Hand-over note: palm-size FPV quadcopter

I visited a distributor that supplies hobby shops and flying clubs. Its pilots fly through video goggles in sports halls and gardens. They want a ready-built quadcopter, small enough for the palm, with proper digital video. We would list it in our catalogue and expect to build 3,000 a year.

What they need:
- It drops into a carrying case they already sell, 120 mm square and 60 mm deep inside, with the propellers in any position.
- No more than 60 g ready to fly, cell included.
- Full-throttle lift of three times its weight in short bursts, and four minutes of gentle flying. Allow for 0.6 N of upward pull at each propeller.
- It crashes daily. A 30 N push up or down at any corner must not leave the frame bent.
- Dry weather only.
- The pilot sets the camera's upward tilt by hand, over at least 8 to 18 degrees. No ripple in the picture.
- A club helper can change a motor with a small screwdriver and no soldering.

What it must take:
- The pilots' own high-voltage lithium pouch cells: 3.8 V, 450 mAh, 13 g, up to 17 x 7.5 x 45 mm and sometimes 0.5 mm smaller. The plug is rated 15 A. The cell must not slip out under ten times its own weight, and nothing may pierce it in a crash.
- The video unit they have settled on: a board 30 mm square with 3 mm holes on a 25.5 mm square, drawing 6 W at 5 V; a camera 13.4 mm wide and 12.4 mm high; a wide-angle lens 17 mm across.

It sits in the middle of our price range. Cost matters, but not at the expense of crash repairs.

We have the usual shop for this trade: electronics assembly, coil winding, small machining, sheet work, plastics and printing. Outside suppliers cover composites, rubber, castings, springs, magnets, heat treatment and plating.

The designer's answer:

**Lift from one small cell**

I budget 54 g, or 0.53 N. Hovering takes 0.13 N from each rotor, and three times the weight takes 0.40 N.

The case allows 120 mm across. A 35 mm propeller would make a smaller aircraft, but hover power at a given thrust goes as one over diameter, so it needs 29% more than a 45 mm one. A 50 mm propeller saves 10%, but has roughly 1.7 times the inertia and answers the throttle more slowly. I take 45 mm.

Guard rings would protect the blades. A ring 48 mm across, 6 mm high and 1 mm thick weighs about 1 g before its struts, so four use up most of my mass margin. The propellers stay open.

Brushes would wear quickly at these speeds, so each motor is a direct-drive brushless outrunner. Wound for 19,800 rpm/V, it gives 60/(2π x 19,800) = 0.48 mN m/A, or 2.4 mN m at 5 A. I expect about 39,000 rpm there. That is 9.8 W at the shaft, and with half of it useful, a 45 mm disc lifts about 0.45 N.

The stator is six 0.35 mm sheets, 10 mm across, with nine teeth facing twelve magnets over a 0.12 mm gap. Two 1.5 x 4 x 1.2 mm bearings carry the shaft. They are open, since it flies only in the dry. The propeller pulls the shaft up, and a clip under the lower bearing holds it.

**Keeping a 30 mm board out of the propellers**

The video board lies at the height of the blades. Set square to the aircraft, its rounded corners point at the motors and reach 20.3 mm from the centre. With 4 mm of clearance the motor diagonal becomes 94 mm. Turned 45 degrees, the board shows the motors its flat sides, 15 mm out, and 83 mm is enough: 41.5 - 22.5 - 15 = 4 mm. The swept outline is then 104 mm square.

The price is that two of the four stack screws now lie on the centreline, where the cell hangs.

**Screws that point at a lithium pouch**

The cell goes below, because the camera needs the top. A blow on the hood can drive a screw fixed in the canopy downward. The front screw is therefore kept ahead of the cell, whose front end stops 13 mm ahead of centre. The cell then runs back under the rear screw.

That screw is not fixed in the canopy. It passes through a 1.8 mm hole into a nylon nut lying in an open pocket. The nut stops the canopy lifting, but the canopy can sink without pushing the screw. Its head lies in a well in the cell holder, 1 mm clear of the pouch.

The holder is moulded TPU. Six ribs, 0.4 mm high, spring its walls and take up the variation between cells. For the loop that carries them I estimate 7 N of grip on a full-size cell and 2.5 N on a small one.

The loop is only 14 mm long, though. Alone it would leave 31 mm of the 45 mm pouch bare at the belly and sides, and its front end too, for a garden stone to pierce. The holder therefore runs on before and behind the loop as a tray, open above, where the motor wires dip under the plate. It is 1 mm thick at the belly and sides and 1.4 mm at the front, and costs 1.2 g. It also stiffens the loop's walls, which can only add to the grip. The mould's core pulls out to the rear, and the soft ribs give way to it.

Below and at the sides, three places stay open: a 3.4 mm hole for the rear screw and its driver, a thumb notch 12 mm wide in the belly, and the last 3 mm of the pouch, where the fuse lies beside it. The pouch's rear end is bare too, since the cell slides in there, and so is most of its top over the last 14 mm, which stand out behind the plate.

**What gets hit**

The frame is one flat plate. Carbon laminate would be about 3 g lighter. But the mass limit can do without those 3 g, and each arm ends in a tongue for a bumper, thinned by 0.4 mm on both faces, which in laminate would cut through plies and invite splitting. I choose 2 mm aluminium 7075-T6, laser-cut, drilled, milled at the tongues and anodised.

Each arm is two rails 2.2 mm wide. With 30 N on the bumper's tip, the lever to the inner end of the windows is 36.7 mm: 1,100 N mm over a section modulus of 3.0 mm³ is 367 MPa, against a yield of about 500. Across its hole, the tongue sees 30 x 3.3 / 0.41 = 240 MPa. Flight hardly loads the arm: 0.6 N at the motor gives 5 MPa.

The bumpers are moulded TPU and push on by hand. At 12,000 a year they repay a mould, as do the propellers in nylon. Their blades are 0.55 to 0.85 mm thick at mid-chord, tapering to a 0.22 mm trailing edge.

The canopy combines a hollow hood, a leaning antenna socket and a second leaning tube for the receiver's wire. A mould would need several slides, so it is sintered from nylon powder, which needs no supports.

**A steady picture**

Both boards stand on grooved silicone dampers, squeezed 0.3 mm each. The camera sits in a TPU cradle between the hood's cheeks. Two screws form the pivot, and each boss is squeezed 0.15 mm by its cheek, which holds the tilt. A tooth in a pocket under the fin stops it at 5 and 20 degrees.

**Current and wires**

Four motors at 5 A plus the video unit come to about 22 A, over the plug's 15 A. The controller measures the current and allows 22 A for three seconds, then 15 A. That burst, 47% over the plug's rating, stays open until the plug's maker allows it or the buyer agrees to a stronger one. A 15 A time-lag fuse sits in the red lead. A step-up board under the controller makes the 5 V.

Motor wires run along the rails under cloth tape to plugs in windows of the plate. The battery leads are tied to the rear right arm.

**Building and repairing it**

Motors and bumpers go on the plate first. The controller follows on its dampers, the motors are plugged in from below, and the video board goes on top. The camera is fitted in the hood on the bench and its lead plugged in before the hood is set down. Four screws from below then close the stack, and the front and rear ones also hold the cell holder. Propellers and cell come last.

To change a motor, the helper pulls the propeller and cell, takes out the front and rear stack screws while keeping the rear one's loose nut in its pocket, unhooks the holder, unwinds the tape, unplugs the motor and undoes its three screws.

**Against the brief**

- Case: met, at 104 x 104 x 54 mm in 120 x 120 x 60 mm, from the holder's belly to the antenna's tip.
- Mass: 54 g budgeted against 60 g; not shown until the boards are weighed with their parts on.
- Lift: 4 x 0.45 / 0.53 = 3.4 times the weight by estimate, or about 3.1 with the rear motors carrying the aft balance; to be tested.
- Flying time: hovering, with half the power useful as before, takes 6.2 W at the shafts. That becomes about 10.3 W at the cell, and video adds 7 W. Using 80% of 1.7 Wh gives 4.7 minutes; to be tested.
- 0.6 N at each propeller: met in the arm. The propeller's press grip on its shaft is to be tested.
- 30 N at a corner: met in arm and tongue by beam sums. The 3.3 mm bridge between the plate's side and plug windows would see 560 MPa alone, past yield, so the share its neighbours take must be worked out and the windows narrowed if needed. That and the bumper's own hold are to be tested.
- Cell grip: 2.5 N estimated against 1.3 N needed; to be tested.
- Cell safe in a crash: not met. The holder covers the belly, sides and front, but a stone can still reach the pouch at the openings, at its rear end and on top behind the plate. The holder must gain covers for these before release, and drops onto gravel have to show whether 1 mm of TPU is enough elsewhere. Against the screws the layout provides for it; to be tested.
- Tilt: the stops allow 5 to 20 degrees; the lens's clearance in the sintered hood is to be tested.
- Ripple-free picture: to be tested.
- Video unit: met for the board and camera, with dampers on 25.5 mm, a 13.2 x 12.2 mm cradle that stretches, and a 3 A rail for its 1.2 A; not shown for the lens until the hood is opened out round it.
- Plug's 15 A: met in steady flight, but not in the three-second burst, which stays open as said above.
- Motor change without soldering: met.
- Cost: not costed; a priced parts list is needed.

The weak spots come from my own choices and stay open. The cell's centre hangs 9.5 mm behind the aircraft's, which alone moves the balance 2.3 mm aft, so the rear motors work harder. Mass must move forward if lift falls short. At 5 degrees of tilt the lens ring clears the hood's chin by only about 0.1 mm, less than sintering can promise; at 8 degrees it has over 0.6 mm there, but the hood's sides leave only 0.25 mm at any tilt. The hood must be opened out round the lens. The bell's press fit strains its bore past yield, so it is pressed once and never refitted. Its 0.017 mm interference must be reduced, or its grip proved. The speed controllers' 7 A transistors need checking against their data sheet. The supply monitors still let a little current through, so the cell must be unplugged after flight.

design.py (build123d, millimetres) builds the pieces and their assembly, and ends with product, the parts list, where each made piece names the folder of its shop programs. Its other words: bodies: what moves as one, the first standing still; joins: how the copies of a body hold; joints: a tree, each at 0 in the pose drawn; holds_by: the pair that keeps a setting, or hand, or load; stops: copies that meet at the end of a range; cables: drawn only; order: each copy with the way it comes from, and how far; show: about six seconds of the product at work; in_place: wound, tied or threaded where it sits; yearly: how many are made in a year; spec: the ratings, loads, sizes and flows of such a product; drives: what moves each axis; tools: tool points with their payload; balances: it walks, flies, swims or balances. Part 1 of 2:

FILE: design.py
"""1S nano FPV quadcopter: 83 mm X frame, four 1002 outrunners, 45 mm propellers and a tilting wide-angle camera."""

import functools
import math

from build123d import *


# The nose points to -y, the aircraft's left side to +x. Heights count from the underside of the plate.

# Stack
STACK_PITCH = 25.5  # standard 25.5 x 25.5 board pattern, one corner forward
STACK_R = STACK_PITCH / math.sqrt(2)
SCREW_D, SCREW_PITCH, SCREW_CLEAR, SCREW_PILOT = 1.4, 0.3, 1.5, 1.1  # M1.4
HEAD_D, HEAD_H = 2.6, 0.5
STACK_SCREW_L, MOTOR_SCREW_L, PIVOT_SCREW_L = 16, 3, 3  # the motor screws end 0.55 under the coils
STACK_WASHER_D, STACK_WASHER_T = 3, 0.3  # DIN 433; it keeps the screw's tip under the canopy's face
NUT_FLATS, NUT_T = 3, 1.2  # M1.4 nut to DIN 934, on the rear stack screw
BOARD_T, BOARD_HOLE = 0.8, 3
DAMPER_D, DAMPER_FOOT, DAMPER_CAP = 4.2, 2.7, 1.7
DAMPER_H = DAMPER_FOOT + BOARD_T + DAMPER_CAP
DAMPER_SQUEEZE, DAMPER_GRIP = 0.3, 0.1  # free height over fitted, neck over the board's hole

# Plate
PLATE_T = 2
ARM_L = 41.5
ARM_ANGLES = (-45, 225, 135, 45)  # front left, front right, rear right, rear left
RAIL_ANGLE, RAIL_W, RAIL_AT_MOTOR = 11.7, 2.2, 1.7
ARM_WINDOWS = ((15.8, 22.8, 1.2), (25, 32.4, 0.8))  # from, to, corner radius
LUG_R, NOSE_Y = 3.2, 17.9
WAIST = ((19.2, 2.4), (15.2, 7), (11, NOSE_Y))
MOTOR_PCD, MOTOR_RELIEF = 6.6, 3.4  # standard seat: three M1.4 on a 6.6 circle
LOBE_R, NECK_W, NECK_L = 2.3, 5.4, 6
TONGUE_W, TONGUE_L, TONGUE_T, TONGUE_HOLE_AT = 3.2, 3.6, 1.2, 1.7
SIDE_WINDOW = ((8, 5.6), (10.5, 8.3), (15.3, 3.6))
SOCKET_WINDOW_W, SOCKET_WINDOW_Y = 13.8, (8.7, 16)  # a motor plug passes between its socket and the window's end
MID_WINDOW = (11, 7.6)  # room for the regulator's parts
PLATE_FILLET = 1

# Bumper
BUMPER_L, BUMPER_ROOT_W, BUMPER_TIP_W, BUMPER_T = 5, 7.8, 3.2, 2.4
BUMPER_ROOT_R, BUMPER_TIP_R = 0.7, 1.2
BUMPER_GRIP, PIP_H = 0.1, 0.3

# Motor; heights count from its seat
BASE_D, BASE_T, SCALLOP_R, SCALLOP_AT = 10.4, 1.3, 3.5, 6.6
TUBE_D, TUBE_H, SHOULDER_D, TUBE_BORE = 4.7, 4.9, 5.1, 3.4
BEARING_D, BEARING_W, BEARING_PRESS = 4, 1.2, 0.01  # 681X
RELIEF, RELIEF_L = 0.05, 0.35  # undercut that clears the bearing's corner
SHAFT_D, SHAFT_TOP, SHAFT_TAIL, SHAFT_EDGE = 1.5, 10, 1.4, 0.15
SHAFT_PLAY = 0.008  # ground to the least bore of a 681X, so that the rotor slides in and floats
GROUND_D = SHAFT_D - SHAFT_PLAY
SHIM_D, SHIM_T, WASHER_T, END_FLOAT = 2.3, 0.1, 0.25, 0.15  # the shaft is pressed to a depth stop, and the float takes up the rest
CLIP_D, CLIP_T, GROOVE_D, GROOVE_W = 2.9, 0.3, 1.2, 0.4  # DIN 6799 size 1.2, its groove 0.06 wider than the standard's
GROOVE_Z = -END_FLOAT - WASHER_T - CLIP_T
STATOR_D, STATOR_Z, SHEET_T, SHEETS, TEETH = 10, 2.05, 0.35, 6, 9
STATOR_H = SHEETS * SHEET_T
YOKE_D, TOOTH_W, SHOE_T, SLOT_MOUTH = 5.9, 0.9, 0.45, 0.9
KEY_W, KEY_DEPTH = 0.6, 0.25  # notch in the bore, by which the stacking mandrel lines up the teeth
COAT_T = 0.08  # epoxy between iron and wire
COIL_L, COIL_T = 1.25, 0.42  # nine turns a tooth, in delta: five and four of 0.225 over the enamel, the second layer nested
GLUE_GAP, EDGE = 0.02, 0.1
POLES, MAGNET_ARC, AIR_GAP = 12, 21, 0.12  # a magnet covers 70% of its pole; a comb spaces and levels them while the glue sets
BELL_D, RIM_BORE = 12.6, 10.8
SKIRT_BORE, RING_BORE, SKIRT_LEAD = 11.95, 10.85, 0.05  # the steel ring carries the magnets' whole flux, and backs the thin skirt
SKIRT_Z, RIM_Z, CROWN_UNDER, CROWN_Z, CROWN_D = 2.05, 4.6, 5, 5.6, 9.2
SPOKE_END_D, SPOKE_END_Z = 11.7, 5.15
COLLAR_D, COLLAR_Z = 3.2, 6.4
BELL_BORE = 1.475  # press fit on the ground shaft
SPOKES, SPOKE_W, SPOKE_ROOT_R = 8, 0.9, 0.7
SPOKE_ANGLES = (30, 15, 30, 15)

# Propeller; heights count from its hub's underside
PROP_D, HUB_D, HUB_H = 45, 3.7, 4.2
PROP_BORE, PROP_LEAD, CRUSH_D, CRUSH_R = 1.48, 0.2, 1.41, 0.2  # press fit with three crush ribs on the standard 1.5 shaft
GATE_PAD_W, GATE_R, GATE_ANGLE = 0.8, 2.2, 235  # a pad under each blade's root; one takes the gate, outside the bell's collar, and one balances it
BLADE_WALL, BLADE_EDGE, BLADE_TAPER = 0.45, 0.22, 0.6  # the least wall that fills, tapered only just before the trailing edge
BLADE = (  # radius, trailing edge (across, high), leading edge (across, high), camber, thickness
    (0.6, -1.2, 0.4, 1.2, 3.5, 0.1, 0.8),
    (3, -2.4, 0.3, 2.15, 4.0, 0.3, 0.85),
    (6, -3.0, 0.4, 3.35, 4.4, 0.5, 0.8),
    (10, -2.95, 0.7, 4.05, 4.5, 0.55, 0.75),
    (14, -2.55, 1.05, 4.05, 4.4, 0.5, 0.7),
    (18, -2.15, 1.4, 3.5, 4.05, 0.35, 0.65),
    (22.6, -1.6, 1.8, 2.45, 3.3, 0.15, 0.55),
)
HANDS = (1, -1, 1, -1)  # 1: anticlockwise from above

# Boards
CELL_VOLTS, CELL_FULL, RAIL_VOLTS = 3.8, 4.35, 5
MOTOR_AMPS, RAIL_AMPS, CELL_AMPS = 5, 3, 15
CONTROLLER_Z = PLATE_T + DAMPER_FOOT
VIDEO_Z = CONTROLLER_Z + DAMPER_H
CROSS_W, CROSS_L, CROSS_FILLET, EAR_R = 9.6, 15.3, 4, 2.5
SOCKET_X, SOCKET_Y, SOCKET_PIN_PITCH = 3.1, 12.5, 1.25
SOCKET_SIZE, MOTOR_PLUG_SIZE, PLUG_GRIP = (2.9, 5.5, 3.2), (1.9, 4.3, 3.8), 0.04
PLUG_DEPTH, PLUG_COLLAR, PLUG_KEY = 2.5, 0.6, 0.5
PLUG_DROP = SOCKET_SIZE[2] - PLUG_DEPTH + MOTOR_PLUG_SIZE[2]
BATTERY_PADS = ((-5.5, 3.7), (-9.3, 3.1))  # plus, minus
REGULATOR_PADS = ((6.1, -4.3), (4.5, -5.8), (-5.1, -5))  # cell plus, minus, 5 V
VIDEO_PADS = tuple((-8 - 1.6 * k, -3.6) for k in range(4))  # 5 V, minus, serial out, serial in
COAX_SOCKET, USB_SOCKET = (13.2, -1.4), (-12.2, 0)
COAX_SIZE, COAX_PIN_D = (2.6, 2.6, 0.35), 2  # U.FL
REGULATOR_SIZE, PAD_SIZE, PAD_AT = (14, 9.5), (2.2, 4.2, 1.1), (3.1, 0.7)  # two strips of foam tape hang it under the controller, clear of the plate
REGULATOR_LANDS = ((-5, -2.7), (-2.2, -2.7), (0.6, -2.7))  # cell plus, minus, 5 V
VIDEO_W, VIDEO_CORNER, SHIELD_W, SHIELD_TOP, SHIELD_UNDER = 30, 2.25, 21, 2, 1.4
VIDEO_COAX, VIDEO_PORT_Y, VIDEO_BUTTON_X = (-13.4, 0.8), -5.6, -7.4
VIDEO_CHIPS = ((-4.8, -13.8, 0.9, 1.6, 0.8), (-3.8, -13.8, 0.9, 1.6, 0.8), (-2.3, -13.9, 0.5, 1, 0.5), (-2.5, -12.5, 0.5, 1, 0.5), (-1.4, -13.6, 0.4, 0.7, 0.3),
               (-14, 3.6, 1, 0.5, 0.4), (-14, 4.5, 1, 0.5, 0.4), (-14, 6.2, 1, 0.5, 0.4), (-14, 7.1, 1, 0.5, 0.4))  # x, y, length, width, height
VIDEO_CHIPS_UNDER = ((-2.6, -14.2, 2.4, 1.2, 0.5), (0.1, -14.3, 1.3, 1, 0.3), (7.2, -13.9, 3.2, 1.6, 0.8))
HARNESS_AT, HARNESS_PITCH, HARNESS_SOCKET, HARNESS_PLUG = (1, 12), 1, (4.2, 5.6, 2.6), (4.2, 4.6, 1.8)
HARNESS_Z, CAMERA_LEAD_Y, CAMERA_LEAD_Z, CAMERA_LOOP_R = 7.6, 5, VIDEO_Z + BOARD_T + SHIELD_TOP + 0.6, 4.3

# Canopy
BOSS_Z = PLATE_T + 2 * DAMPER_H
DECK_Z, DECK_TOP, DECK_W, BOSS_D = 14.2, 16, 29.5, 4
NUT_BOSS_D, NUT_FLOOR, NUT_PLAY, NUT_TRAVEL, SLIDE_HOLE = 5.4, 1, 0.2, 3.6, 1.8  # the rear foot slides on its screw, so that a knock on the hood can't drive the screw into the cell
NUT_Z = BOSS_Z + NUT_FLOOR
HOOD_FRONT, HOOD_LEAN, HOOD_BACK = (-7.5, 25.9), 10, 6.5
HOOD_R, HOOD_WALL, HOOD_RISE, HOOD_EDGE, HOOD_FOOT_R = 10.2, 1.5, 1.7, 0.9, 1.2
HOOD_IN = HOOD_R - HOOD_WALL
LIP_W, LIP_ROOT = 1.2, 1
BROW = ((4, -0.2, 1.3), (14, 0.7, 1.3), (26, 1.4, 1.3), (42, 1.7, 1.3), (64, 1.7, 1.3), (90, 1.7, 1.3))  # angle, height, width at the root
CHIN = ((4, -0.2, 1.4), (14, 0.7, 1.5), (26, 1.4, 2), (42, 1.9, 3), (64, 2.2, 3.6), (90, 2.2, 3.6))
BEAD = ((2, 0.45), (14, 0.8), (28, 1), (46, 1.05), (68, 1.05), (90, 1.05))  # angle, radius of the roll behind the brow
BEAD_INSET = 0.7
FIN_W, FIN_FOOT, FIN_TOP = 4.6, -1.8, 39
RIBS = ((9, -1.3, 1.3, 7), (0, -3.2, -0.8, 6.5), (0, -9.7, -4.6, 11))  # angle on the arch, bottom, top, length
RIB_START, RIB_H = 2.2, 0.45
RAIL_BAR = 2.2
VENT_X, VENT_Y, VENT_ARCH = (11.7, 14.9), 4.2, 0.7
BRIDGE_Y, BRIDGE_W, BRIDGE_H, BRIDGE_L = 2, 6.6, 1.5, 9
RAIL_BLEND, BOSS_BLEND, HOLE_MOUTH_D = 1.5, 0.7, 1.9
NOSE_POCKET_Y, NOSE_POCKET_W, NOSE_POCKET_DEPTH = -13.7, 10.2, 0.7
ANTENNA_TIP, ANTENNA_LEAN, ANTENNA_D, ANTENNA_L, FERRULE_D = (24.3, 42.2), 30, 2.3, 17, 3
MAST_D, MAST_L, MAST_BORE, MAST_SLIT, PYLON_T, PYLON_FOOT = 4, 4.5, 2.2, 1, 3.6, 6.6
AERIAL_TOP, AERIAL_LEAN, AERIAL_TUBE_D, AERIAL_TUBE_L, AERIAL_BORE = (-2.6, 24.5, 23.2), 28, 3, 9.2, 1.2
WHIP_L, WHIP_OUT, WHIP_D = 31, 5.5, 0.35  # unscreened core, a quarter wave at 2.44 GHz; how much of it stands out of the tube

# Camera; lengths count forward from its pivot
PIVOT_Y, PIVOT_Z, PIVOT_SEAT = 3.1, 23.1, 9.9
TILT, TILT_RANGE = 15, (5, 20)
CAMERA_W, CAMERA_H, CAMERA_BACK, CAMERA_FACE = 13.4, 12.4, -5, 2.4
CAP_W, CAP_BACK, BARREL_D, BARREL_END = 9, -7.5, 8.5, 9
CRADLE_WALL, CRADLE_BACK, CRADLE_GRIP = 1, -3, 0.1  # a soft sleeve, stretched round the camera
PIVOT_BOSS_D, PIVOT_SQUEEZE = 5, 0.15  # each boss is squeezed by its cheek, which holds the tilt
LATCH_W, LATCH_SLIT, LATCH_BARB, LATCH_NOSE, LATCH_PLAY = 4, 1, 0.7, 1.2, 0.1
SHUT_OFF = 4  # lean of the mould's faces that close on each other; the latch narrows toward its barb by as much a side
INSERT_D, INSERT_L, INSERT_HOLE, INSERT_LEAD = 2.3, 1.5, 2, 0.2  # M1.4 heat-set insert; its hole is 0.3 under the knurl and ends in a shoulder
STOP_T, STOP_BACK, STOP_FRONT, STOP_ROOT, STOP_TIP, STOP_PLAY = 1.6, 2.3, 4.6, 10.2, 12.8, 0.4  # tilt stop
LENS_D, LENS_FACE, LENS_BACK, GLASS_D, KNURL_D, KNURLS = 16.5, 11.9, 4, 15.2, 16.9, 72
GLASS_T, ELEMENT_STEPS, EYE_D = 0.5, 3, 3.4

# Cell and holder
CELL_W, CELL_H, CELL_L, CELL_FRONT = 17, 7.5, 45, -13  # pouch size 751745, at its largest; the cell is sold apart and drawn fitted
HOLDER_Y, HOLDER_WALL, HOLDER_ROOF = (-3, 11), 1, 2.6  # the loop reaches past the cell's centre of mass
GRIP_R, GRIP_H, GRIP_X, GRIP_RAMP = 1, 0.4, 5.5, 2.5  # six ribs spring the walls: at least 7 N of grip on this cell, 2.5 N on one 0.5 under size
COVER_END, COVER_DROP, THUMB_R = 29, 0.7, 6  # the tray under the cell stops short of the fuse; its edges lie a little below the cell's top
HOOK_L, HOOK_LIP, HOOK_H, HOOK_GRIP, HOOK_SEAT = 6, 0.7, 0.9, 0.1, 1.2
SPINE_W, EYE_WELL, EYE_T, CELL_STOP_T, CELL_STOP_H = 4, 3.4, 0.8, 1.4, 1.8
A30_X, A30_SIZE = -3.4, (6.2, 5, 3.2)  # A30 battery connector
BELLY = HOLDER_ROOF + CELL_H + HOLDER_WALL

# Wires
WIRE_D, LEAD_D, SIGNAL_D, COAX_D, CAMERA_LEAD_D = 0.65, 1.3, 0.6, 0.8, 1.1
BEND_RADII = 3  # least bend radius, in diameters of the wire
WRAP_FROM, WRAP_TO, WRAP_T, WRAP_FLARE = -25.2, -19.2, 0.2, 0.9  # along the rail, from the motor
RIB_AT, RIB_W = (ARM_WINDOWS[1][0] + ARM_WINDOWS[0][1]) / 2, ARM_WINDOWS[1][0] - ARM_WINDOWS[0][1]
TIE_ASIDE, TIE_W, TIE_T, TIE_HEAD = -0.9, 1.8, 0.7, (3.2, 3, 2.6)  # relief of the battery leads
LEAD_WAYS = ((((-16.5, 12, 0), (0.5, -1, 0.5)), ((-11, 9.2, 6.2), (1, -0.3, 0.2))),  # from the tie to the controller: place and direction
             (((-17.5, 12.5, -1.6), (0.6, -1, 0)), ((-12.8, 8.1, 4.7), (0.5, -0.7, 1))))
FUSE_AT, FUSE_D, FUSE_L = (-10.8, 38.5, -6), 3.6, 9

FOOTED = (Align.CENTER, Align.CENTER, Align.MIN)
HUNG = (Align.CENTER, Align.CENTER, Align.MAX)
sin, cos, tan = (lambda a, f=f: f(math.radians(a)) for f in (math.sin, math.cos, math.tan))


def turned(*points):
    """A solid of revolution about z from its half section (radius, height)."""
    with BuildPart() as body:
        with BuildSketch(Plane.XZ):
            Polygon(*points, align=None)
        revolve(axis=Axis.Z)
    return body.part


def corners(face):
    """The vertices of a sketch at which two edges meet with a kink."""
    found = []
    for vertex in face.vertices():
        here = Vector(vertex)
        ways = [e % end for e in face.edges() for end in (0, 1) if (e @ end - here).length < 1e-5]
        if len(ways) == 2 and abs(ways[0].dot(ways[1])) < 0.999:
            found.append(vertex)
    return found


# ---------------------------------------------------------------- frame

def rail_edge(along):
    """Half width of an arm over its rails, at a distance from the centre."""
    return RAIL_AT_MOTOR + (ARM_L - along) * tan(RAIL_ANGLE)


def arm_window(start, end, radius):
    inset = RAIL_W / cos(RAIL_ANGLE)
    with BuildSketch() as window:
        Polygon((start, inset - rail_edge(start)), (end, inset - rail_edge(end)), (end, rail_edge(end) - inset), (start, rail_edge(start) - inset), align=None)
        fillet(window.vertices(), radius)
    return window.sketch


def side_window():
    with BuildSketch() as window:
        Polygon(*[(x, -y) for x, y in SIDE_WINDOW], *SIDE_WINDOW[::-1], align=None)
        fillet(window.vertices(), 2)
    return window.sketch


def socket_window():
    near, far = SOCKET_WINDOW_Y
    with BuildSketch() as window:
        with Locations((0, (near + far) / 2)):
            RectangleRounded(SOCKET_WINDOW_W, far - near, PLATE_FILLET)
        with Locations((0, STACK_R)):
            Circle(DAMPER_D / 2 + 0.3, mode=Mode.SUBTRACT)
        fillet(corners(window.face()), PLATE_FILLET)
    return window.sketch


def mid_window():
    with BuildSketch() as window:
        RectangleRounded(*MID_WINDOW, PLATE_FILLET)
    return window.sketch


@functools.cache
def plate_outline():
    root = ARM_WINDOWS[0][0] - 2
    with BuildSketch() as arm:
        Polygon((root, -rail_edge(root)), (ARM_L, -RAIL_AT_MOTOR), (ARM_L, RAIL_AT_MOTOR), (root, rail_edge(root)), align=None)
        with Locations((ARM_L, 0)):
            with PolarLocations(MOTOR_PCD / 2, 2, 120, 240):
                Circle(LOBE_R)
            with Locations((-MOTOR_PCD / 2, 0)):
                Rectangle(NECK_L + MOTOR_PCD / 2, NECK_W, align=(Align.MIN, Align.CENTER))
            with Locations((TONGUE_L, 0)):
                RectangleRounded(2 * NECK_L, TONGUE_W, PLATE_FILLET)
    half = [*[(x, -y) for x, y in WAIST[::-1]], *WAIST]
    with BuildSketch() as outline:
        Polygon(*half, *[(-x, -y) for x, y in half], align=None)
        with PolarLocations(STACK_R, 4):
            Circle(LUG_R)
        with PolarLocations(0, 4, 45):
            add(arm.sketch)
        fillet([v for v in corners(outline.face()) if Vector(v).length < ARM_L + NECK_L / 2], PLATE_FILLET)
    return outline.sketch


@functools.cache
def make_main_plate():
    step = (PLATE_T - TONGUE_T) / 2
    with BuildPart() as plate:
        with BuildSketch():
            add(plate_outline())
            with PolarLocations(0, 4, 45):
                for window in ARM_WINDOWS:
                    add(arm_window(*window), mode=Mode.SUBTRACT)
            with PolarLocations(0, 2):
                add(side_window(), mode=Mode.SUBTRACT)
                add(socket_window(), mode=Mode.SUBTRACT)
            add(mid_window(), mode=Mode.SUBTRACT)
            with PolarLocations(STACK_R, 4):
                Circle(SCREW_CLEAR / 2, mode=Mode.SUBTRACT)
            with PolarLocations(ARM_L, 4, 45):
                Circle(MOTOR_RELIEF / 2, mode=Mode.SUBTRACT)
                with PolarLocations(MOTOR_PCD / 2, 3):
                    Circle(SCREW_CLEAR / 2, mode=Mode.SUBTRACT)
                with Locations((NECK_L + TONGUE_HOLE_AT, 0)):
                    Circle(SCREW_CLEAR / 2, mode=Mode.SUBTRACT)
        extrude(amount=PLATE_T)
        with BuildSketch(Plane.XY, Plane.XY.offset(PLATE_T - step)):
            with PolarLocations(ARM_L + NECK_L, 4, 45):
                Rectangle(2 * TONGUE_L, 2 * NECK_W, align=(Align.MIN, Align.CENTER))
        extrude(amount=step, mode=Mode.SUBTRACT)
    return plate.part


@functools.cache
def make_bumper():
    with BuildPart() as bumper:
        with BuildSketch():
            Polygon((0, -BUMPER_ROOT_W / 2), (BUMPER_L, -BUMPER_TIP_W / 2), (BUMPER_L, BUMPER_TIP_W / 2), (0, BUMPER_ROOT_W / 2), align=None)
            fillet(vertices().group_by(Axis.X)[-1], BUMPER_TIP_R)
            fillet(vertices().group_by(Axis.X)[0], BUMPER_ROOT_R)
        extrude(amount=BUMPER_T / 2, both=True)
        fillet([e for e in bumper.edges() if abs(e.center().Z) > 1], 0.3)
        slot_w, slot_t = TONGUE_W - 2 * BUMPER_GRIP, TONGUE_T - 2 * BUMPER_GRIP
        Box(TONGUE_L + 0.2, slot_w, slot_t, align=(Align.MIN, Align.CENTER, Align.CENTER), mode=Mode.SUBTRACT)
        chamfer(bumper.faces().sort_by(Axis.X)[0].inner_wires()[0].edges(), 0.2)
        for side in (1, -1):  # pips that drop into the tongue's hole
            with Locations(Plane((TONGUE_HOLE_AT, 0, side * slot_t / 2), z_dir=(0, 0, -side))):
                Cone(SCREW_CLEAR / 2 - 0.05, 0.25, PIP_H, align=FOOTED)
    return bumper.part


def holder_bore():
    """The room for the cell, between six ribs that ramp up from the loop's rear mouth."""
    (front, rear), middle, sunk = HOLDER_Y, -HOLDER_ROOF - CELL_H / 2, GRIP_R - GRIP_H
    with BuildPart() as bore:
        with BuildSketch(Plane.XZ.offset(-CELL_FRONT)):
            with Locations((0, middle)):
                RectangleRounded(CELL_W, CELL_H, 1)
        extrude(amount=CELL_FRONT - COVER_END)
        ribs = ((GRIP_X, CELL_H / 2 + sunk), (CELL_W / 2 + sunk, 0), (GRIP_X, -CELL_H / 2 - sunk))
        with Locations(*[Plane((side * x, rear, middle + z), z_dir=(0, -1, 0)) for x, z in ribs for side in (1, -1)]):
            add(turned((0, 0), (sunk - 0.1, 0), (GRIP_R, GRIP_RAMP), (GRIP_R, rear - front), (0, rear - front)), mode=Mode.SUBTRACT)
    return bore.part


@functools.cache
def make_battery_holder():
    """A loop round the cell that runs on as a tray, on a spine that the front and rear stack screws fix to the plate. Two hooks in the side windows steady it."""
    (front, rear), nose, roof, edge = HOLDER_Y, CELL_FRONT - CELL_STOP_T, HOLDER_WALL - HOLDER_ROOF, SIDE_WINDOW[0][0]
    post, lip, under, back = edge - HOOK_GRIP, edge - HOOK_LIP, PLATE_T - HOOK_GRIP, edge - HOOK_GRIP + HOLDER_WALL
    with BuildPart() as holder:
        with BuildSketch(Plane.XZ.offset(-nose)):
            with Locations((0, -HOLDER_ROOF - CELL_H / 2)):
                RectangleRounded(CELL_W + 2 * HOLDER_WALL, CELL_H + 2 * HOLDER_WALL, 1 + HOLDER_WALL)
        extrude(amount=nose - COVER_END)
        for start, end in ((nose, front), (rear, COVER_END)):  # the tray is open above, where the motor wires dip under the plate
            with Locations((0, start, -HOLDER_ROOF - COVER_DROP)):
                Box(2 * CELL_W, end - start, CELL_H, align=(Align.CENTER, Align.MIN, Align.MIN), mode=Mode.SUBTRACT)
        with BuildSketch(Plane.XZ):
            Polygon((back, -HOLDER_ROOF - 0.5), (back, PLATE_T + HOOK_H), (edge + 0.2, PLATE_T + HOOK_H), (lip, under + 0.3), (lip, under), (post, under), (post, 0), (edge - HOOK_SEAT, 0),
                    (edge - HOOK_SEAT, -0.6), (post, roof), (post, -HOLDER_ROOF - 0.5), align=None)
            mirror(about=Plane.YZ)
        extrude(amount=HOOK_L / 2, both=True)
        add(holder_bore(), mode=Mode.SUBTRACT)
        with BuildSketch(Plane.XY.offset(-HOLDER_ROOF - CELL_H)):  # the belly lets the rear screw and its driver through, and a thumb onto the cell
            with Locations((0, STACK_R)):
                Circle(EYE_WELL / 2)
            with Locations((0, COVER_END + 1)):
                Circle(THUMB_R)
        extrude(amount=-HOLDER_WALL, mode=Mode.SUBTRACT)

        # The spine is a channel that lies between the plate and the cell, from a stop for the cell to a well that keeps the rear screw's head off it
        with BuildSketch():
            with Locations((0, CELL_FRONT - CELL_STOP_T)):
                Rectangle(SPINE_W, STACK_R - CELL_FRONT, align=(Align.CENTER, Align.MIN))
            with Locations((0, STACK_R)):
                Circle(EYE_WELL / 2 + HOLDER_WALL)
        extrude(amount=-HOLDER_ROOF)
        with Locations((0, CELL_FRONT, -HOLDER_ROOF)):
            Box(SPINE_W, CELL_STOP_T, CELL_STOP_H, align=(Align.CENTER, Align.MAX, Align.MAX))
        with BuildSketch():
            with Locations((0, CELL_FRONT + HOLDER_WALL)):
                SlotOverall(STACK_R - CELL_FRONT - EYE_WELL - HOLDER_WALL, SPINE_W - 2 * HOLDER_WALL, rotation=90, align=(Align.MIN, Align.CENTER))
        extrude(amount=roof, mode=Mode.SUBTRACT)
        with BuildSketch(Plane.XY.offset(-EYE_T)):
            with Locations((0, STACK_R + EYE_WELL / 2)):
                SlotCenterToCenter(EYE_WELL, EYE_WELL, rotation=90)
        extrude(amount=-HOLDER_ROOF, mode=Mode.SUBTRACT)
        with BuildSketch():  # the front eye is a flat tab
            with Locations((0, -STACK_R)):
                Circle(SPINE_W / 2)
                Rectangle(SPINE_W, STACK_R + CELL_FRONT, align=(Align.CENTER, Align.MIN))
        extrude(amount=-EYE_T)
        with GridLocations(0, 2 * STACK_R, 1, 2):
            Cylinder(SCREW_CLEAR / 2, EYE_T, align=HUNG, mode=Mode.SUBTRACT)
    return holder.part


@functools.cache
def make_damper():
    """At its free height; the stack screws draw it down."""
    bore, neck, rim, edge = SCREW_CLEAR / 2, (BOARD_HOLE + DAMPER_GRIP) / 2, DAMPER_D / 2, 0.3
    low, high = -DAMPER_SQUEEZE / 2, DAMPER_H + DAMPER_SQUEEZE / 2
    with BuildPart() as damper:
        with BuildSketch(Plane.XZ):
            Polygon((bore, low), (rim, low), (rim, DAMPER_FOOT), (neck, DAMPER_FOOT), (neck, DAMPER_FOOT + BOARD_T), (rim, DAMPER_FOOT + BOARD_T), (rim, high), (bore, high), align=None)
            fillet([v for v in vertices() if v.X > neck + 0.1 and not 0.1 < v.Y < DAMPER_H - 0.1], edge)
        revolve(axis=Axis.Z)
    return damper.part


# ---------------------------------------------------------------- canopy and camera

HOOD = Plane((0, *HOOD_FRONT), x_dir=(1, 0, 0), z_dir=(0, -cos(HOOD_LEAN), sin(HOOD_LEAN)))
MAST = Plane((0, *ANTENNA_TIP), x_dir=(1, 0, 0), z_dir=(0, sin(ANTENNA_LEAN), cos(ANTENNA_LEAN))).offset(-ANTENNA_L)
AERIAL = Plane(AERIAL_TOP, x_dir=(1, 0, 0), z_dir=(0, sin(AERIAL_LEAN), cos(AERIAL_LEAN)))


def hood_shell():
    """The arched hood with its fin, blended into an oversize deck; still solid."""
    with BuildPart() as hood:
        with BuildSketch(HOOD):
            with Locations((0, HOOD_RISE)):
                Circle(HOOD_R)
                Rectangle(2 * HOOD_R, 2 * HOOD_R, align=(Align.CENTER, Align.MAX))
        extrude(amount=-2 * HOOD_R)
        fillet([e for e in hood.faces().sort_by(Axis(HOOD.origin, HOOD.z_dir))[-1].edges() if e.center().Z > DECK_Z], HOOD_EDGE)
        with BuildPart(mode=Mode.PRIVATE) as fin:
            with BuildSketch(Plane.YZ):
                with BuildLine():
                    ThreePointArc((FIN_FOOT - 2, FIN_TOP - 3.3), (FIN_FOOT + 3, FIN_TOP - 0.9), (HOOD_BACK + 1, FIN_TOP - 0.1))
                    Polyline((HOOD_BACK + 1, FIN_TOP - 0.1), (HOOD_BACK + 1, FIN_TOP - 7), (FIN_FOOT - 2, FIN_TOP - 7), (FIN_FOOT - 2, FIN_TOP - 3.3))
                make_face()
            extrude(amount=FIN_W / 2, both=True)
            fillet(fin.edges().filter_by(GeomType.CIRCLE), 1.1)
        add(fin.part)
        split(bisect_by=Plane.XZ.offset(-HOOD_BACK))
        roof = hood.faces().filter_by(GeomType.CYLINDER).sort_by(SortBy.AREA)[-1]
        fillet([e for e in roof.edges() if abs(e.center().X) < FIN_W and FIN_FOOT - 2 < e.center().Y < HOOD_BACK - 0.1], 0.9)
        fillet([e for e in hood.faces().sort_by(Axis.Y)[-1].edges() if e.center().Z > DECK_Z], 0.45)
        split(bisect_by=Plane.XY.offset(DECK_Z + 0.5))
        with BuildSketch(Plane.XY.offset(DECK_Z)):
            Rectangle(2 * DECK_W, 2 * DECK_W)
        extrude(amount=DECK_TOP - DECK_Z)
        fillet(hood.edges(Select.NEW), HOOD_FOOT_R)
    return hood.part


def arch_plane(side, angle):
    """A section plane through the upper (1) or lower (-1) arch of the hood's opening: x outward, y forward."""
    out = (HOOD.x_dir * cos(angle) + HOOD.y_dir * sin(angle)) * side
    return Plane(HOOD.from_local_coords((0, side * HOOD_RISE, 0)), x_dir=out, z_dir=out.cross(HOOD.z_dir))


def lens_lip(side, rows):
    """The raised rim above (1) or below (-1) the lens; its ends run out into the hood's face."""
    with BuildPart() as lip:
        for angle, height, width in (*rows, *[(180 - a, h, w) for a, h, w in rows[-2::-1]]):
            with BuildSketch(arch_plane(side, angle)):
                inner = HOOD_IN - 0.2
                Polygon((inner, -LIP_ROOT), (inner + width, -LIP_ROOT), (inner + LIP_W, height), (inner, height), align=None)
                fillet(vertices().group_by(Axis.Y)[-1], LIP_W * 0.4)
        loft()
    return lip.part


def hood_bead():
    with BuildPart() as bead:
        for angle, radius in (*BEAD, *[(180 - a, r) for a, r in BEAD[-2::-1]]):
            with BuildSketch(arch_plane(1, angle)):
                with Locations((HOOD_R - BEAD_INSET, -BEAD_INSET)):
                    Circle(radius)
        loft()
    return bead.part


def cheek_trim():
    """Gills and cable bridge of the left cheek."""
    with BuildPart() as trim:
        for angle, bottom, top, length in RIBS:
            with BuildPart() as rib:
                plane = arch_plane(1, angle).offset(-top)
                with BuildSketch(plane):
                    Polygon((HOOD_R - 1, 1 - RIB_START), (HOOD_R + RIB_H, -RIB_START - 0.9), (HOOD_R - 0.15, -RIB_START - length), (HOOD_R - 1, -RIB_START - length), align=None)
                    fillet(vertices().sort_by(Axis.X)[-1], 0.8)
                extrude(amount=top - bottom, dir=plane.z_dir)
                middles = [(e, plane.to_local_coords(e.center())) for e in rib.edges() if abs((e % 0.5).dot(plane.z_dir)) < 0.1]
                fillet([e for e, middle in middles if middle.X > HOOD_R - 0.4 and middle.Y > 2 - RIB_START - length], 0.3)
        with BuildPart() as bridge:
            with BuildSketch(Plane.XZ.offset(-BRIDGE_Y)):
                with Locations((sum(VENT_X) / 2, DECK_TOP - 0.6)):
                    Trapezoid(BRIDGE_W, BRIDGE_H + 0.6, 50, align=(Align.CENTER, Align.MIN))
                fillet(vertices().group_by(Axis.Y)[-1], 2)
            extrude(amount=-BRIDGE_L)
            fillet([e for e in bridge.faces().sort_by(Axis.Y)[0].edges() if e.center().Z > DECK_TOP - 0.5], 0.5)
            split(bisect_by=Plane(Vector(1, 1, 0).normalized() * (DECK_W / 2 - 0.4) + Vector(0, 0, DECK_TOP), z_dir=(-1, -1, -0.7)))
    return trim.part


def deck_bosses():
    """The four feet, blended into the deck's underside."""
    r = BOSS_D / 2 - 0.1
    with BuildPart() as boss:
        with BuildSketch(Plane.XZ):
            Polygon((0, BOSS_Z), (r, BOSS_Z), (r, DECK_Z), (r + 2 * BOSS_BLEND, DECK_Z), (r + 2 * BOSS_BLEND, DECK_Z + 0.3), (0, DECK_Z + 0.3), align=None)
            fillet(vertices().filter_by_position(Axis.X, r - 0.01, r + 0.01).sort_by(Axis.Y)[-1], BOSS_BLEND)
        revolve(axis=Axis.Z)
    with BuildPart() as bosses:
        with PolarLocations(STACK_R, 4):
            add(boss.part)
        with BuildSketch(Plane.XY.offset(BOSS_Z)):
            RectangleRounded(DECK_W - 0.1, DECK_W - 0.1, BOSS_D / 2 - 0.05, rotation=45)
        extrude(amount=DECK_TOP - BOSS_Z, mode=Mode.INTERSECT)
    return bosses.part


def tilted(up, ahead, tilt):
    """Where a point of the cradle lies (y, z) at that tilt."""
    return PIVOT_Y + up * sin(tilt) - ahead * cos(tilt), PIVOT_Z + up * cos(tilt) + ahead * sin(tilt)


@functools.cache
def make_canopy():
    inner, tail = (DECK_W / 2 - RAIL_BAR) * math.sqrt(2), STACK_R - 3.6
    shell, trim = hood_shell(), cheek_trim()
    with BuildPart() as canopy:
        add(shell)
        with BuildSketch(Plane.XY.offset(DECK_Z)):
            RectangleRounded(DECK_W, DECK_W, BOSS_D / 2, rotation=45)
        extrude(amount=FIN_TOP, mode=Mode.INTERSECT)
        sides = [f for f in canopy.faces() if f.bounding_box().min.Z < DECK_Z + 0.01 < f.bounding_box().max.Z]
        fillet([e for f in sides for e in f.edges() if e.bounding_box().min.Z > DECK_TOP - 0.01], 0.35)
        add(deck_bosses())
        add([trim, trim.mirror(Plane.YZ)])
        add([lens_lip(1, BROW), lens_lip(-1, CHIN)])
        add(hood_bead())
        with BuildSketch(Plane.XY.offset(DECK_Z)):  # the chin ends flush with the deck's underside
            Circle(tail)
        extrude(amount=-DECK_Z, mode=Mode.SUBTRACT)

        # The cheeks' rear edges sweep down into the rails
        with BuildSketch(Plane.YZ.offset(HOOD_IN - 0.1), Plane.YZ.offset(0.45 - HOOD_R)):
            with Locations((HOOD_BACK - 0.5, DECK_TOP - 0.2)):
                Rectangle(RAIL_BLEND + 0.4, RAIL_BLEND + 0.1, align=Align.MIN)
            with Locations((HOOD_BACK + RAIL_BLEND, DECK_TOP + RAIL_BLEND)):
                Circle(RAIL_BLEND, mode=Mode.SUBTRACT)
        extrude(amount=HOOD_WALL - 0.35)

        # Room for the camera, open below and behind
        with BuildSketch(HOOD.offset(2.6)):
            SlotCenterToCenter(2 * HOOD_RISE, 2 * HOOD_IN, rotation=90)
        extrude(amount=HOOD_FRONT[0] - HOOD_BACK - 5.6, mode=Mode.SUBTRACT)
        with BuildSketch(Plane.XY.offset(BOSS_Z)):
            Polygon((-HOOD_IN, HOOD_FRONT[0] + 0.5), (HOOD_IN, HOOD_FRONT[0] + 0.5), (HOOD_IN, inner - HOOD_IN), (inner - tail, tail), (tail - inner, tail), (-HOOD_IN, inner - HOOD_IN), align=None)
            fillet(vertices().group_by(Axis.Y)[1], RAIL_BLEND)
        extrude(amount=PIVOT_Z + 1 - BOSS_Z, mode=Mode.SUBTRACT)

        # Pocket under the fin, whose ends stop the cradle's tooth
        with BuildSketch(Plane.YZ):
            (low, high), tip = TILT_RANGE, STOP_TIP + STOP_PLAY
            Polygon(tilted(HOOD_IN, STOP_FRONT, low), tilted(HOOD_IN, STOP_BACK, high), tilted(tip, STOP_BACK, high), tilted(tip, STOP_FRONT, high), tilted(tip, STOP_FRONT, low), align=None)
        extrude(amount=STOP_T / 2 + STOP_PLAY, both=True, mode=Mode.SUBTRACT)

        # Vents that run on under the bridges, and the pocket in the nose
        with BuildSketch(Plane.XY.offset(BOSS_Z)) as vent:
            edge, arch = inner + 0.6, (VENT_X[1] - VENT_X[0]) / 2 + 0.1
            Polygon((VENT_X[0], VENT_X[0] - edge), (VENT_X[1], VENT_X[1] - edge), (VENT_X[1], VENT_Y - 1), (VENT_X[0], VENT_Y), align=None)
            fillet(vent.vertices(), 0.7)
            mirror(about=Plane.YZ)
        with BuildPart(mode=Mode.SUBTRACT):
            extrude(vent.sketch, amount=DECK_TOP + 1 - BOSS_Z)
            with BuildSketch(Plane.XZ.offset(-BRIDGE_Y + 0.2)):  # the arch under each bridge
                with Locations(*[(side * sum(VENT_X) / 2, DECK_TOP + VENT_ARCH - arch) for side in (1, -1)]):
                    Rectangle(3 * arch, 3 * arch, align=(Align.CENTER, Align.MIN))
                    Circle(arch, mode=Mode.SUBTRACT)
            extrude(amount=-BRIDGE_L, mode=Mode.SUBTRACT)
        with BuildSketch(Plane.XY.offset(DECK_TOP)) as pocket:
            half = NOSE_POCKET_W / 2
            Polygon((-half, NOSE_POCKET_Y), (0, NOSE_POCKET_Y - half), (half, NOSE_POCKET_Y), align=None)
            fillet(pocket.vertices(), 0.5)
            with Locations((0, -STACK_R)):
                Circle(1.1)
        extrude(amount=-NOSE_POCKET_DEPTH, mode=Mode.SUBTRACT)

        # Antenna mast, slit for the lead, and the tube for the receiver's wire
        with BuildSketch(Plane.YZ):
            foot, head = MAST.from_local_coords((0, 0.7, 0.1 - MAST_L)), MAST.from_local_coords((0, 0.7, -0.3))
            Polygon((tail + 0.1, DECK_TOP - 0.5), (STACK_R - 1, DECK_TOP - 0.5), (STACK_R - 1, head.Z - 0.4), (head.Y, head.Z), (foot.Y, foot.Z), align=None)
        extrude(amount=PYLON_T / 2, both=True)
        with BuildSketch(Plane.XZ.offset(-tail - 0.1)):
            Polygon((-PYLON_FOOT / 2, DECK_TOP - 0.5), (PYLON_FOOT / 2, DECK_TOP - 0.5), (PYLON_T / 2, foot.Z), (-PYLON_T / 2, foot.Z), align=None)
        extrude(amount=tail + 1.1 - STACK_R)
        with Locations(MAST):
            Cylinder(MAST_D / 2, MAST_L, align=HUNG)
            Cylinder(MAST_BORE / 2, MAST_L, align=HUNG, mode=Mode.SUBTRACT)
            Cone(MAST_BORE / 2, MAST_BORE / 2 + 0.3, 0.3, align=HUNG, mode=Mode.SUBTRACT)
            Box(MAST_SLIT, MAST_D / 2 + 0.2, MAST_L, align=(Align.CENTER, Align.MAX, Align.MAX), mode=Mode.SUBTRACT)
        with BuildSketch(Plane.XY.offset(DECK_Z + 0.1)):
            with Locations((AERIAL_TOP[0], STACK_R + 0.6)):
                SlotOverall(5.6, AERIAL_TUBE_D + 0.4, rotation=90)
        extrude(amount=DECK_TOP - DECK_Z - 0.2)
        with Locations((0, STACK_R, BOSS_Z)):  # the rear foot is wider, round its nut
            Cylinder(NUT_BOSS_D / 2, DECK_TOP - BOSS_Z, align=FOOTED)
        with Locations(AERIAL):
            Cylinder(AERIAL_TUBE_D / 2, AERIAL_TUBE_L, align=HUNG)
            Cylinder(AERIAL_BORE / 2, AERIAL_TUBE_L + 4, align=HUNG, mode=Mode.SUBTRACT)

        # The rear screw passes freely, and its nut rises in a pocket as the hood sinks on the dampers
        with Locations((0, STACK_R, BOSS_Z)):
            Cylinder(SLIDE_HOLE / 2, NUT_FLOOR, align=FOOTED, mode=Mode.SUBTRACT)
        with BuildSketch(Plane.XY.offset(NUT_Z)):
            with Locations((0, STACK_R)):
                RegularPolygon((NUT_FLATS + NUT_PLAY) / 2, 6, major_radius=False)
        extrude(amount=NUT_T + NUT_TRAVEL, mode=Mode.SUBTRACT)

        # Screw holes
        with BuildSketch(Plane.XY.offset(BOSS_Z)):
            with PolarLocations(STACK_R, 3, 180, 270):
                Circle(SCREW_PILOT / 2)
        extrude(amount=DECK_TOP - BOSS_Z, mode=Mode.SUBTRACT)
        with Locations((0, 0, BOSS_Z)), PolarLocations(STACK_R, 3, 180, 270):
            Cone(SCREW_CLEAR / 2, SCREW_PILOT / 2, 0.2, align=FOOTED, mode=Mode.SUBTRACT)
        with Locations((STACK_R, 0, DECK_TOP), (-STACK_R, 0, DECK_TOP), (0, -STACK_R, DECK_TOP - NOSE_POCKET_DEPTH)):
            Cone(SCREW_PILOT / 2, HOLE_MOUTH_D / 2, 0.4, align=HUNG, mode=Mode.SUBTRACT)
        with BuildSketch(Plane.YZ):
            with Locations((PIVOT_Y, PIVOT_Z)):
                Circle(SCREW_CLEAR / 2)
        extrude(amount=HOOD_R + 1, both=True, mode=Mode.SUBTRACT)
        with BuildSketch(Plane.YZ.offset(PIVOT_SEAT), Plane.YZ.offset(-PIVOT_SEAT - 1)):
            with Locations((PIVOT_Y, PIVOT_Z)):
                Circle(HEAD_D / 2 + 0.15)
        extrude(amount=1, mode=Mode.SUBTRACT)
    return canopy.part

def insert_hole(past=0):
    """From the camera's pocket outward along z: room for the screw's tip, the shoulder, the insert's seat and its lead-in."""
    wall, seat, face, r = CAMERA_W / 2 - CRADLE_GRIP, HOOD_IN - INSERT_L, HOOD_IN + PIVOT_SQUEEZE, INSERT_HOLE / 2
    mouth = [(r + INSERT_LEAD, face), (r + INSERT_LEAD, face + past)][:1 + bool(past)]
    return turned((0, wall), (SCREW_CLEAR / 2, wall), (SCREW_CLEAR / 2, seat), (r, seat), (r, face - INSERT_LEAD), *mouth, (0, face + past))


@functools.cache
def make_camera_cradle():
    """The camera's soft mount. Built with the optical axis along z and up along y."""
    front, floor, top = CAMERA_FACE + CRADLE_WALL, CRADLE_GRIP - CAMERA_H / 2, CAMERA_H / 2 + CRADLE_WALL
    catch = CAMERA_BACK - LATCH_PLAY
    with BuildPart() as cradle:
        with BuildSketch(Plane.XY.offset(CRADLE_BACK)):
            RectangleRounded(CAMERA_W + 2 * CRADLE_WALL, 2 * top, 1 + CRADLE_WALL)
        extrude(amount=front - CRADLE_BACK)
        with BuildSketch(Plane.YZ):
            Circle(PIVOT_BOSS_D / 2)
        extrude(amount=HOOD_IN + PIVOT_SQUEEZE, both=True)
        chamfer([e for e in cradle.edges() if abs(e.center().X) > HOOD_IN], 0.4)
        with BuildSketch(Plane.YZ):  # the tooth that stops the tilt
            Polygon((0, 0), (top, 0), (STOP_ROOT, STOP_BACK), (STOP_TIP, STOP_BACK), (STOP_TIP, STOP_FRONT), (STOP_ROOT, STOP_FRONT), (top, front), (0, front), align=None)
        extrude(amount=STOP_T / 2, both=True)
        with BuildSketch(Plane.XY.offset(CRADLE_BACK)):
            RectangleRounded(CAMERA_W - 2 * CRADLE_GRIP, -2 * floor, 1)
        extrude(amount=CAMERA_FACE - CRADLE_BACK, mode=Mode.SUBTRACT)
        fillet(cradle.edges().filter_by_position(Axis.Z, CAMERA_FACE - 0.01, CAMERA_FACE + 0.01).filter_by_position(Axis.Y, floor - 0.01, 0.01 - floor), 0.3)
        chamfer(cradle.faces().sort_by(Axis.Z)[0].inner_wires()[0].edges(), 0.3)
        Cylinder(BARREL_D / 2 + 1, 2 * front, mode=Mode.SUBTRACT)
        with Locations(Rot(0, 90, 0), Rot(0, -90, 0)):
            add(insert_hole(), mode=Mode.SUBTRACT)

        # A latch in the floor snaps up behind the camera; the window ahead of its barb lets the mould in
        with Locations((0, -top, CAMERA_FACE)):
            Box(LATCH_W + 2 * LATCH_SLIT, 2 * CRADLE_WALL, CAMERA_FACE - CRADLE_BACK, align=(Align.CENTER, Align.MIN, Align.MAX), mode=Mode.SUBTRACT)
        with Locations((0, floor, front)):
            Box(LATCH_W, -floor, CRADLE_WALL, align=(Align.CENTER, Align.MIN, Align.MAX), mode=Mode.SUBTRACT)
        with BuildPart():
            with BuildSketch(Plane.YZ):
                Polygon((-top, CAMERA_FACE), (-top, catch - 0.4), (0.4 - top, catch - LATCH_NOSE), (floor - 0.1, catch - LATCH_NOSE), (floor + LATCH_BARB, catch - 0.25),
                        (floor + LATCH_BARB, catch), (floor, catch), (floor, CAMERA_FACE), align=None)
            extrude(amount=LATCH_W / 2, both=True)
            with BuildSketch(Plane.XZ):
                with Locations((0, CAMERA_FACE)):
                    Trapezoid(LATCH_W, CAMERA_FACE - catch + LATCH_NOSE, 90 - SHUT_OFF, rotation=180, align=(Align.CENTER, Align.MIN))
            extrude(amount=top, mode=Mode.INTERSECT)
    return cradle.part


def make_insert():
    return ring(INSERT_D, SCREW_D, INSERT_L)


def make_camera():
    with BuildPart() as camera:
        with BuildSketch(Plane.XY.offset(CAMERA_BACK)):
            RectangleRounded(CAMERA_W, CAMERA_H, 1)
        extrude(amount=CAMERA_FACE - CAMERA_BACK)
        chamfer(camera.edges().group_by(Axis.Z)[-1], 0.4)
        Box(CAP_W, CAP_W, -CAP_BACK, align=HUNG)
        chamfer(camera.edges().group_by(Axis.Z)[0], 0.6)
        Cylinder(BARREL_D / 2, BARREL_END, align=FOOTED)
        chamfer(camera.edges().group_by(Axis.Z)[-1], 0.4)
    return camera.part


def make_wide_lens():
    r, seat = LENS_D / 2, BARREL_D / 2 - 0.02
    with BuildPart() as lens:
        add(turned((seat + 0.3, LENS_BACK), (r - 2, LENS_BACK), (r, LENS_BACK + 2), (r, LENS_FACE - 0.2), (r - 0.2, LENS_FACE), (GLASS_D / 2, LENS_FACE), (GLASS_D / 2, LENS_FACE - 0.3), (GLASS_D / 2 - 0.8, LENS_FACE - 0.5), (GLASS_D / 2 - 0.8, LENS_FACE - 0.63), (GLASS_D / 2 - 0.4, LENS_FACE - 0.7), (GLASS_D / 2 - 0.4, BARREL_END), (seat, BARREL_END), (seat, LENS_BACK + 0.3)))
        with BuildSketch(Plane.XY.offset(LENS_FACE - 2)):
            Polygon(*[((KNURL_D / 2 - 0.25 * (k % 2)) * cos(180 * k / KNURLS), (KNURL_D / 2 - 0.25 * (k % 2)) * sin(180 * k / KNURLS)) for k in range(2 * KNURLS)], align=None)
            Circle(r - 0.5, mode=Mode.SUBTRACT)
        extrude(amount=1.2)
    return lens.part


def make_lens_elements():
    """The inner lens group, whose rings step down to a small eye."""
    r, eye, top = GLASS_D / 2 - 0.4, EYE_D / 2, LENS_FACE - 0.7 - GLASS_T
    width, drop = (r - eye) / ELEMENT_STEPS, (top - BARREL_END - 0.2) / ELEMENT_STEPS
    rings = [point for k in range(ELEMENT_STEPS) for point in ((r - k * width, top - k * drop), (r - (k + 0.8) * width, top - k * drop))]
    with BuildPart() as elements:
        with BuildSketch(Plane.XZ):
            with BuildLine():
                Polyline((0, BARREL_END + 1), (0, BARREL_END), (r, BARREL_END), *rings, (eye, BARREL_END + 0.3))
                TangentArc((0, BARREL_END + 1), (eye, BARREL_END + 0.3), tangent=(1, 0))
            make_face()
        revolve(axis=Axis.Z)
    return elements.part


def make_lens_glass():
    r, rim = GLASS_D / 2 - 0.4, LENS_FACE - 0.7
    with BuildPart() as glass:
        with BuildSketch(Plane.XZ):
            with BuildLine():
                for down in (0, GLASS_T):
                    TangentArc((0, LENS_FACE - down), (r, rim - down), tangent=(1, 0))
                Line((0, LENS_FACE), (0, LENS_FACE - GLASS_T))
                Line((r, rim), (r, rim - GLASS_T))
            make_face()
        revolve(axis=Axis.Z)
    return glass.part


def make_antenna():
    r = ANTENNA_D / 2
    return turned((0, -MAST_L), (r - 0.2, -MAST_L), (r, 0.2 - MAST_L), (r, 0), (FERRULE_D / 2, 0), (FERRULE_D / 2, 0.9), (r, 2.2), (r, ANTENNA_L - 0.2), (r - 0.2, ANTENNA_L), (0, ANTENNA_L))


# ---------------------------------------------------------------- motor and propeller

@functools.cache
def make_motor_base():
    seat, bore, tube, lead = (BEARING_D - BEARING_PRESS) / 2, TUBE_BORE / 2, TUBE_D / 2, EDGE
    pocket = [(seat + lead, 0), (seat, lead), (seat, BEARING_W - RELIEF_L), (seat + RELIEF, BEARING_W - RELIEF_L + 3 * RELIEF), (seat + RELIEF, BEARING_W), (bore, BEARING_W)]
    with BuildPart() as base:
        add(turned((seat + lead, 0), (BASE_D / 2, 0), (BASE_D / 2, BASE_T), (SHOULDER_D / 2, BASE_T), (SHOULDER_D / 2, STATOR_Z), (tube, STATOR_Z), (tube, TUBE_H - lead), (tube - lead, TUBE_H),
                   *[(r, TUBE_H - z) for r, z in pocket], *pocket[:0:-1]))
        with BuildSketch():
            with PolarLocations(SCALLOP_AT, 3, 60):
                Circle(SCALLOP_R)
            with PolarLocations(MOTOR_PCD / 2, 3):
                Circle(SCREW_D / 2)
        extrude(amount=BASE_T, mode=Mode.SUBTRACT)
    return base.part


def stator_slot(lining=0):
    """One winding slot with its mouth, about the x axis."""
    with BuildSketch() as slot:
        Circle(STATOR_D / 2 - SHOE_T - lining)
        Circle(YOKE_D / 2 + lining, mode=Mode.SUBTRACT)
        Polygon((0, 0), (STATOR_D, -STATOR_D * tan(180 / TEETH)), (STATOR_D, STATOR_D * tan(180 / TEETH)), align=None, mode=Mode.INTERSECT)
        with PolarLocations(0, 2, -180 / TEETH, 720 / TEETH):
            Rectangle(2 * STATOR_D, TOOTH_W + 2 * lining, mode=Mode.SUBTRACT)
        fillet(slot.vertices(), 0.18 - lining)
        with Locations((STATOR_D / 2, 0)):
            Rectangle(4 * SHOE_T, SLOT_MOUTH - 2 * lining)
    return slot.sketch


def stator_key():
    with BuildSketch() as key:
        with Locations((TUBE_D / 2 + GLUE_GAP + KEY_DEPTH - KEY_W / 2, 0)):
            Circle(KEY_W / 2)
    return key.sketch


@functools.cache
def stator_face():
    with BuildSketch() as face:
        Circle(STATOR_D / 2)
        Circle((TUBE_D + 2 * GLUE_GAP) / 2, mode=Mode.SUBTRACT)
        add(stator_key(), mode=Mode.SUBTRACT)
        with PolarLocations(0, TEETH, 180 / TEETH):
            add(stator_slot(), mode=Mode.SUBTRACT)
    return face.sketch


@functools.cache
def make_lamination():
    with BuildPart() as sheet:
        extrude(stator_face(), amount=SHEET_T)
    return sheet.part


def make_stator_coat():
    """It lines the slots and both ends of the stack; the bore with its seat and the faces of the shoes are masked."""
    with BuildPart() as coat:
        with BuildSketch(Plane.XY.offset(-COAT_T)):
            Circle(STATOR_D / 2 - 0.01)
            Circle(SHOULDER_D / 2 + EDGE, mode=Mode.SUBTRACT)
            with PolarLocations(0, TEETH, 180 / TEETH):
                add(stator_slot(COAT_T), mode=Mode.SUBTRACT)
        extrude(amount=STATOR_H + 2 * COAT_T)
        extrude(stator_face(), amount=STATOR_H, mode=Mode.SUBTRACT)
    return coat.part


def make_winding():
    start, width, height = YOKE_D / 2 + COAT_T + 0.02, TOOTH_W + 2 * COAT_T, STATOR_H + 2 * COAT_T
    with BuildPart() as coil:
        with BuildSketch(Plane.YZ.offset(start)):
            with Locations((0, STATOR_H / 2)):
                RectangleRounded(width + 2 * COIL_T, height + 2 * COIL_T, COIL_T)
                Rectangle(width, height, mode=Mode.SUBTRACT)
        extrude(amount=COIL_L)
    with BuildPart() as winding:
        with PolarLocations(0, TEETH):
            add(coil.part)
        add(turned((start - 0.3, 0.05 - COIL_T), (start + 0.2, 0.05 - COIL_T), (start + 0.2, -COAT_T - 0.02), (start - 0.3, -COAT_T - 0.02)))  # links between the coils
    return winding.part


def bell_window():
    """The opening between two spokes, about the x axis."""
    apex = SPOKE_W / 2 / sin(180 / SPOKES)
    with BuildSketch() as window:
        Polygon((apex, 0), (apex + BELL_D / 2, -BELL_D / 2 * tan(180 / SPOKES)), (apex + BELL_D / 2, BELL_D / 2 * tan(180 / SPOKES)), align=None)
        fillet(window.vertices().sort_by(Axis.X)[0], SPOKE_ROOT_R)
    return window.sketch


@functools.cache
def make_bell():
    """The ledge under its rim stops the ring."""
    bore, ring_top = BELL_BORE / 2, STATOR_Z + STATOR_H
    with BuildPart() as bell:
        add(turned((bore, CROWN_UNDER), (CROWN_D / 2, CROWN_UNDER), (RIM_BORE / 2, RIM_Z - EDGE), (RIM_BORE / 2, ring_top), (SKIRT_BORE / 2, ring_top), (SKIRT_BORE / 2, SKIRT_Z + SKIRT_LEAD), (SKIRT_BORE / 2 + SKIRT_LEAD, SKIRT_Z), (BELL_D / 2, SKIRT_Z),
                   (BELL_D / 2, RIM_Z + EDGE), (SPOKE_END_D / 2, SPOKE_END_Z), (CROWN_D / 2, CROWN_Z), (COLLAR_D / 2, CROWN_Z), (COLLAR_D / 2, COLLAR_Z), (bore + SHAFT_EDGE, COLLAR_Z), (bore, COLLAR_Z - SHAFT_EDGE)))
        with BuildSketch(Plane.XY.offset(RIM_Z)):
            with PolarLocations(0, SPOKES, 180 / SPOKES):
                add(bell_window())
        extrude(amount=CROWN_Z - RIM_Z, mode=Mode.SUBTRACT)
    return bell.part


@functools.cache
def make_rotor_ring():
    with BuildPart() as ring:
        with BuildSketch():
            Circle(SKIRT_BORE / 2 - GLUE_GAP)
            Circle(RING_BORE / 2, mode=Mode.SUBTRACT)
        extrude(amount=STATOR_Z + STATOR_H - SKIRT_Z)
        chamfer(ring.edges().filter_by(GeomType.CIRCLE).group_by(SortBy.RADIUS)[-1], EDGE)
    return ring.part


def make_magnet():
    with BuildPart() as magnet:
        with BuildSketch(Plane.XZ):
            with Locations((STATOR_D / 2 + AIR_GAP, 0)):
                Rectangle((RING_BORE - STATOR_D - GLUE_GAP) / 2 - AIR_GAP, STATOR_H, align=Align.MIN)
        revolve(axis=Axis.Z, revolution_arc=MAGNET_ARC)
    return magnet.part


@functools.cache
def make_shaft():
    r, edge = GROUND_D / 2, SHAFT_EDGE
    with BuildPart() as shaft:
        add(turned((0, -SHAFT_TAIL), (r - edge, -SHAFT_TAIL), (r, edge - SHAFT_TAIL), (r, SHAFT_TOP - edge), (r - edge, SHAFT_TOP), (0, SHAFT_TOP)))
        with BuildSketch(Plane.XY.offset(GROOVE_Z)):
            Circle(SHAFT_D)
            Circle(GROOVE_D / 2, mode=Mode.SUBTRACT)
        extrude(amount=GROOVE_W, mode=Mode.SUBTRACT)
    return shaft.part


def ring(outside, inside, height):
    with BuildPart() as body:
        with BuildSketch():
            Circle(outside / 2)
            Circle(inside / 2, mode=Mode.SUBTRACT)
        extrude(amount=height)
    return body.part


def make_bearing_outer():
    """The outer ring with the row of balls, which runs in the inner ring's groove."""
    third = BEARING_W / 3
    return turned((1.65, 0), (BEARING_D / 2, 0), (BEARING_D / 2, BEARING_W), (1.65, BEARING_W), (1.65, 2 * third + 0.1), (1.2, 2 * third + 0.1), (1.03, BEARING_W / 2), (1.2, third - 0.1), (1.65, third - 0.1))


def make_bearing_inner():
    return turned((SHAFT_D / 2, 0), (1.1, 0), (1.1, BEARING_W / 2 - 0.18), (1, BEARING_W / 2), (1.1, BEARING_W / 2 + 0.18), (1.1, BEARING_W), (SHAFT_D / 2, BEARING_W))


def make_shim():
    return ring(SHIM_D, SHAFT_D + 0.05, SHIM_T)


def make_washer():
    return ring(SHIM_D, SHAFT_D + 0.05, WASHER_T)


def make_stack_washer():
    return ring(STACK_WASHER_D, SCREW_CLEAR, STACK_WASHER_T)


def make_stack_nut():
    with BuildPart() as nut:
        with BuildSketch():
            RegularPolygon(NUT_FLATS / 2, 6, major_radius=False)
            Circle(SCREW_D / 2, mode=Mode.SUBTRACT)
        extrude(amount=NUT_T)
    return nut.part


def make_clip():
    with BuildPart() as clip:
        with BuildSketch():
            Circle(CLIP_D / 2)
            Circle(GROOVE_D / 2, mode=Mode.SUBTRACT)
            Polygon((0, -0.5), (0.4, -0.5), (CLIP_D, -1.3), (CLIP_D, 1.3), (0.4, 0.5), (0, 0.5), align=None, mode=Mode.SUBTRACT)
        extrude(amount=CLIP_T)
    return clip.part


def camber_line(row, shares, lift=0, thickness=None):
    """Points of a blade section at shares of its chord: on the mean line (0), the back (1) or the face (-1)."""
    radius, tail_x, tail_z, nose_x, nose_z, camber, thick = row
    bow, slant = lambda s: 4 * s * (1 - s), math.hypot(1, (nose_z - tail_z) / (nose_x - tail_x))
    half = lambda s: slant * (thickness or BLADE_WALL + (thick - BLADE_WALL) * bow(s) * (0.6 + 0.8 * s)) / 2
    return [(tail_x + (nose_x - tail_x) * s, -radius, tail_z + (nose_z - tail_z) * s + camber * bow(s) + lift * half(s)) for s in shares]
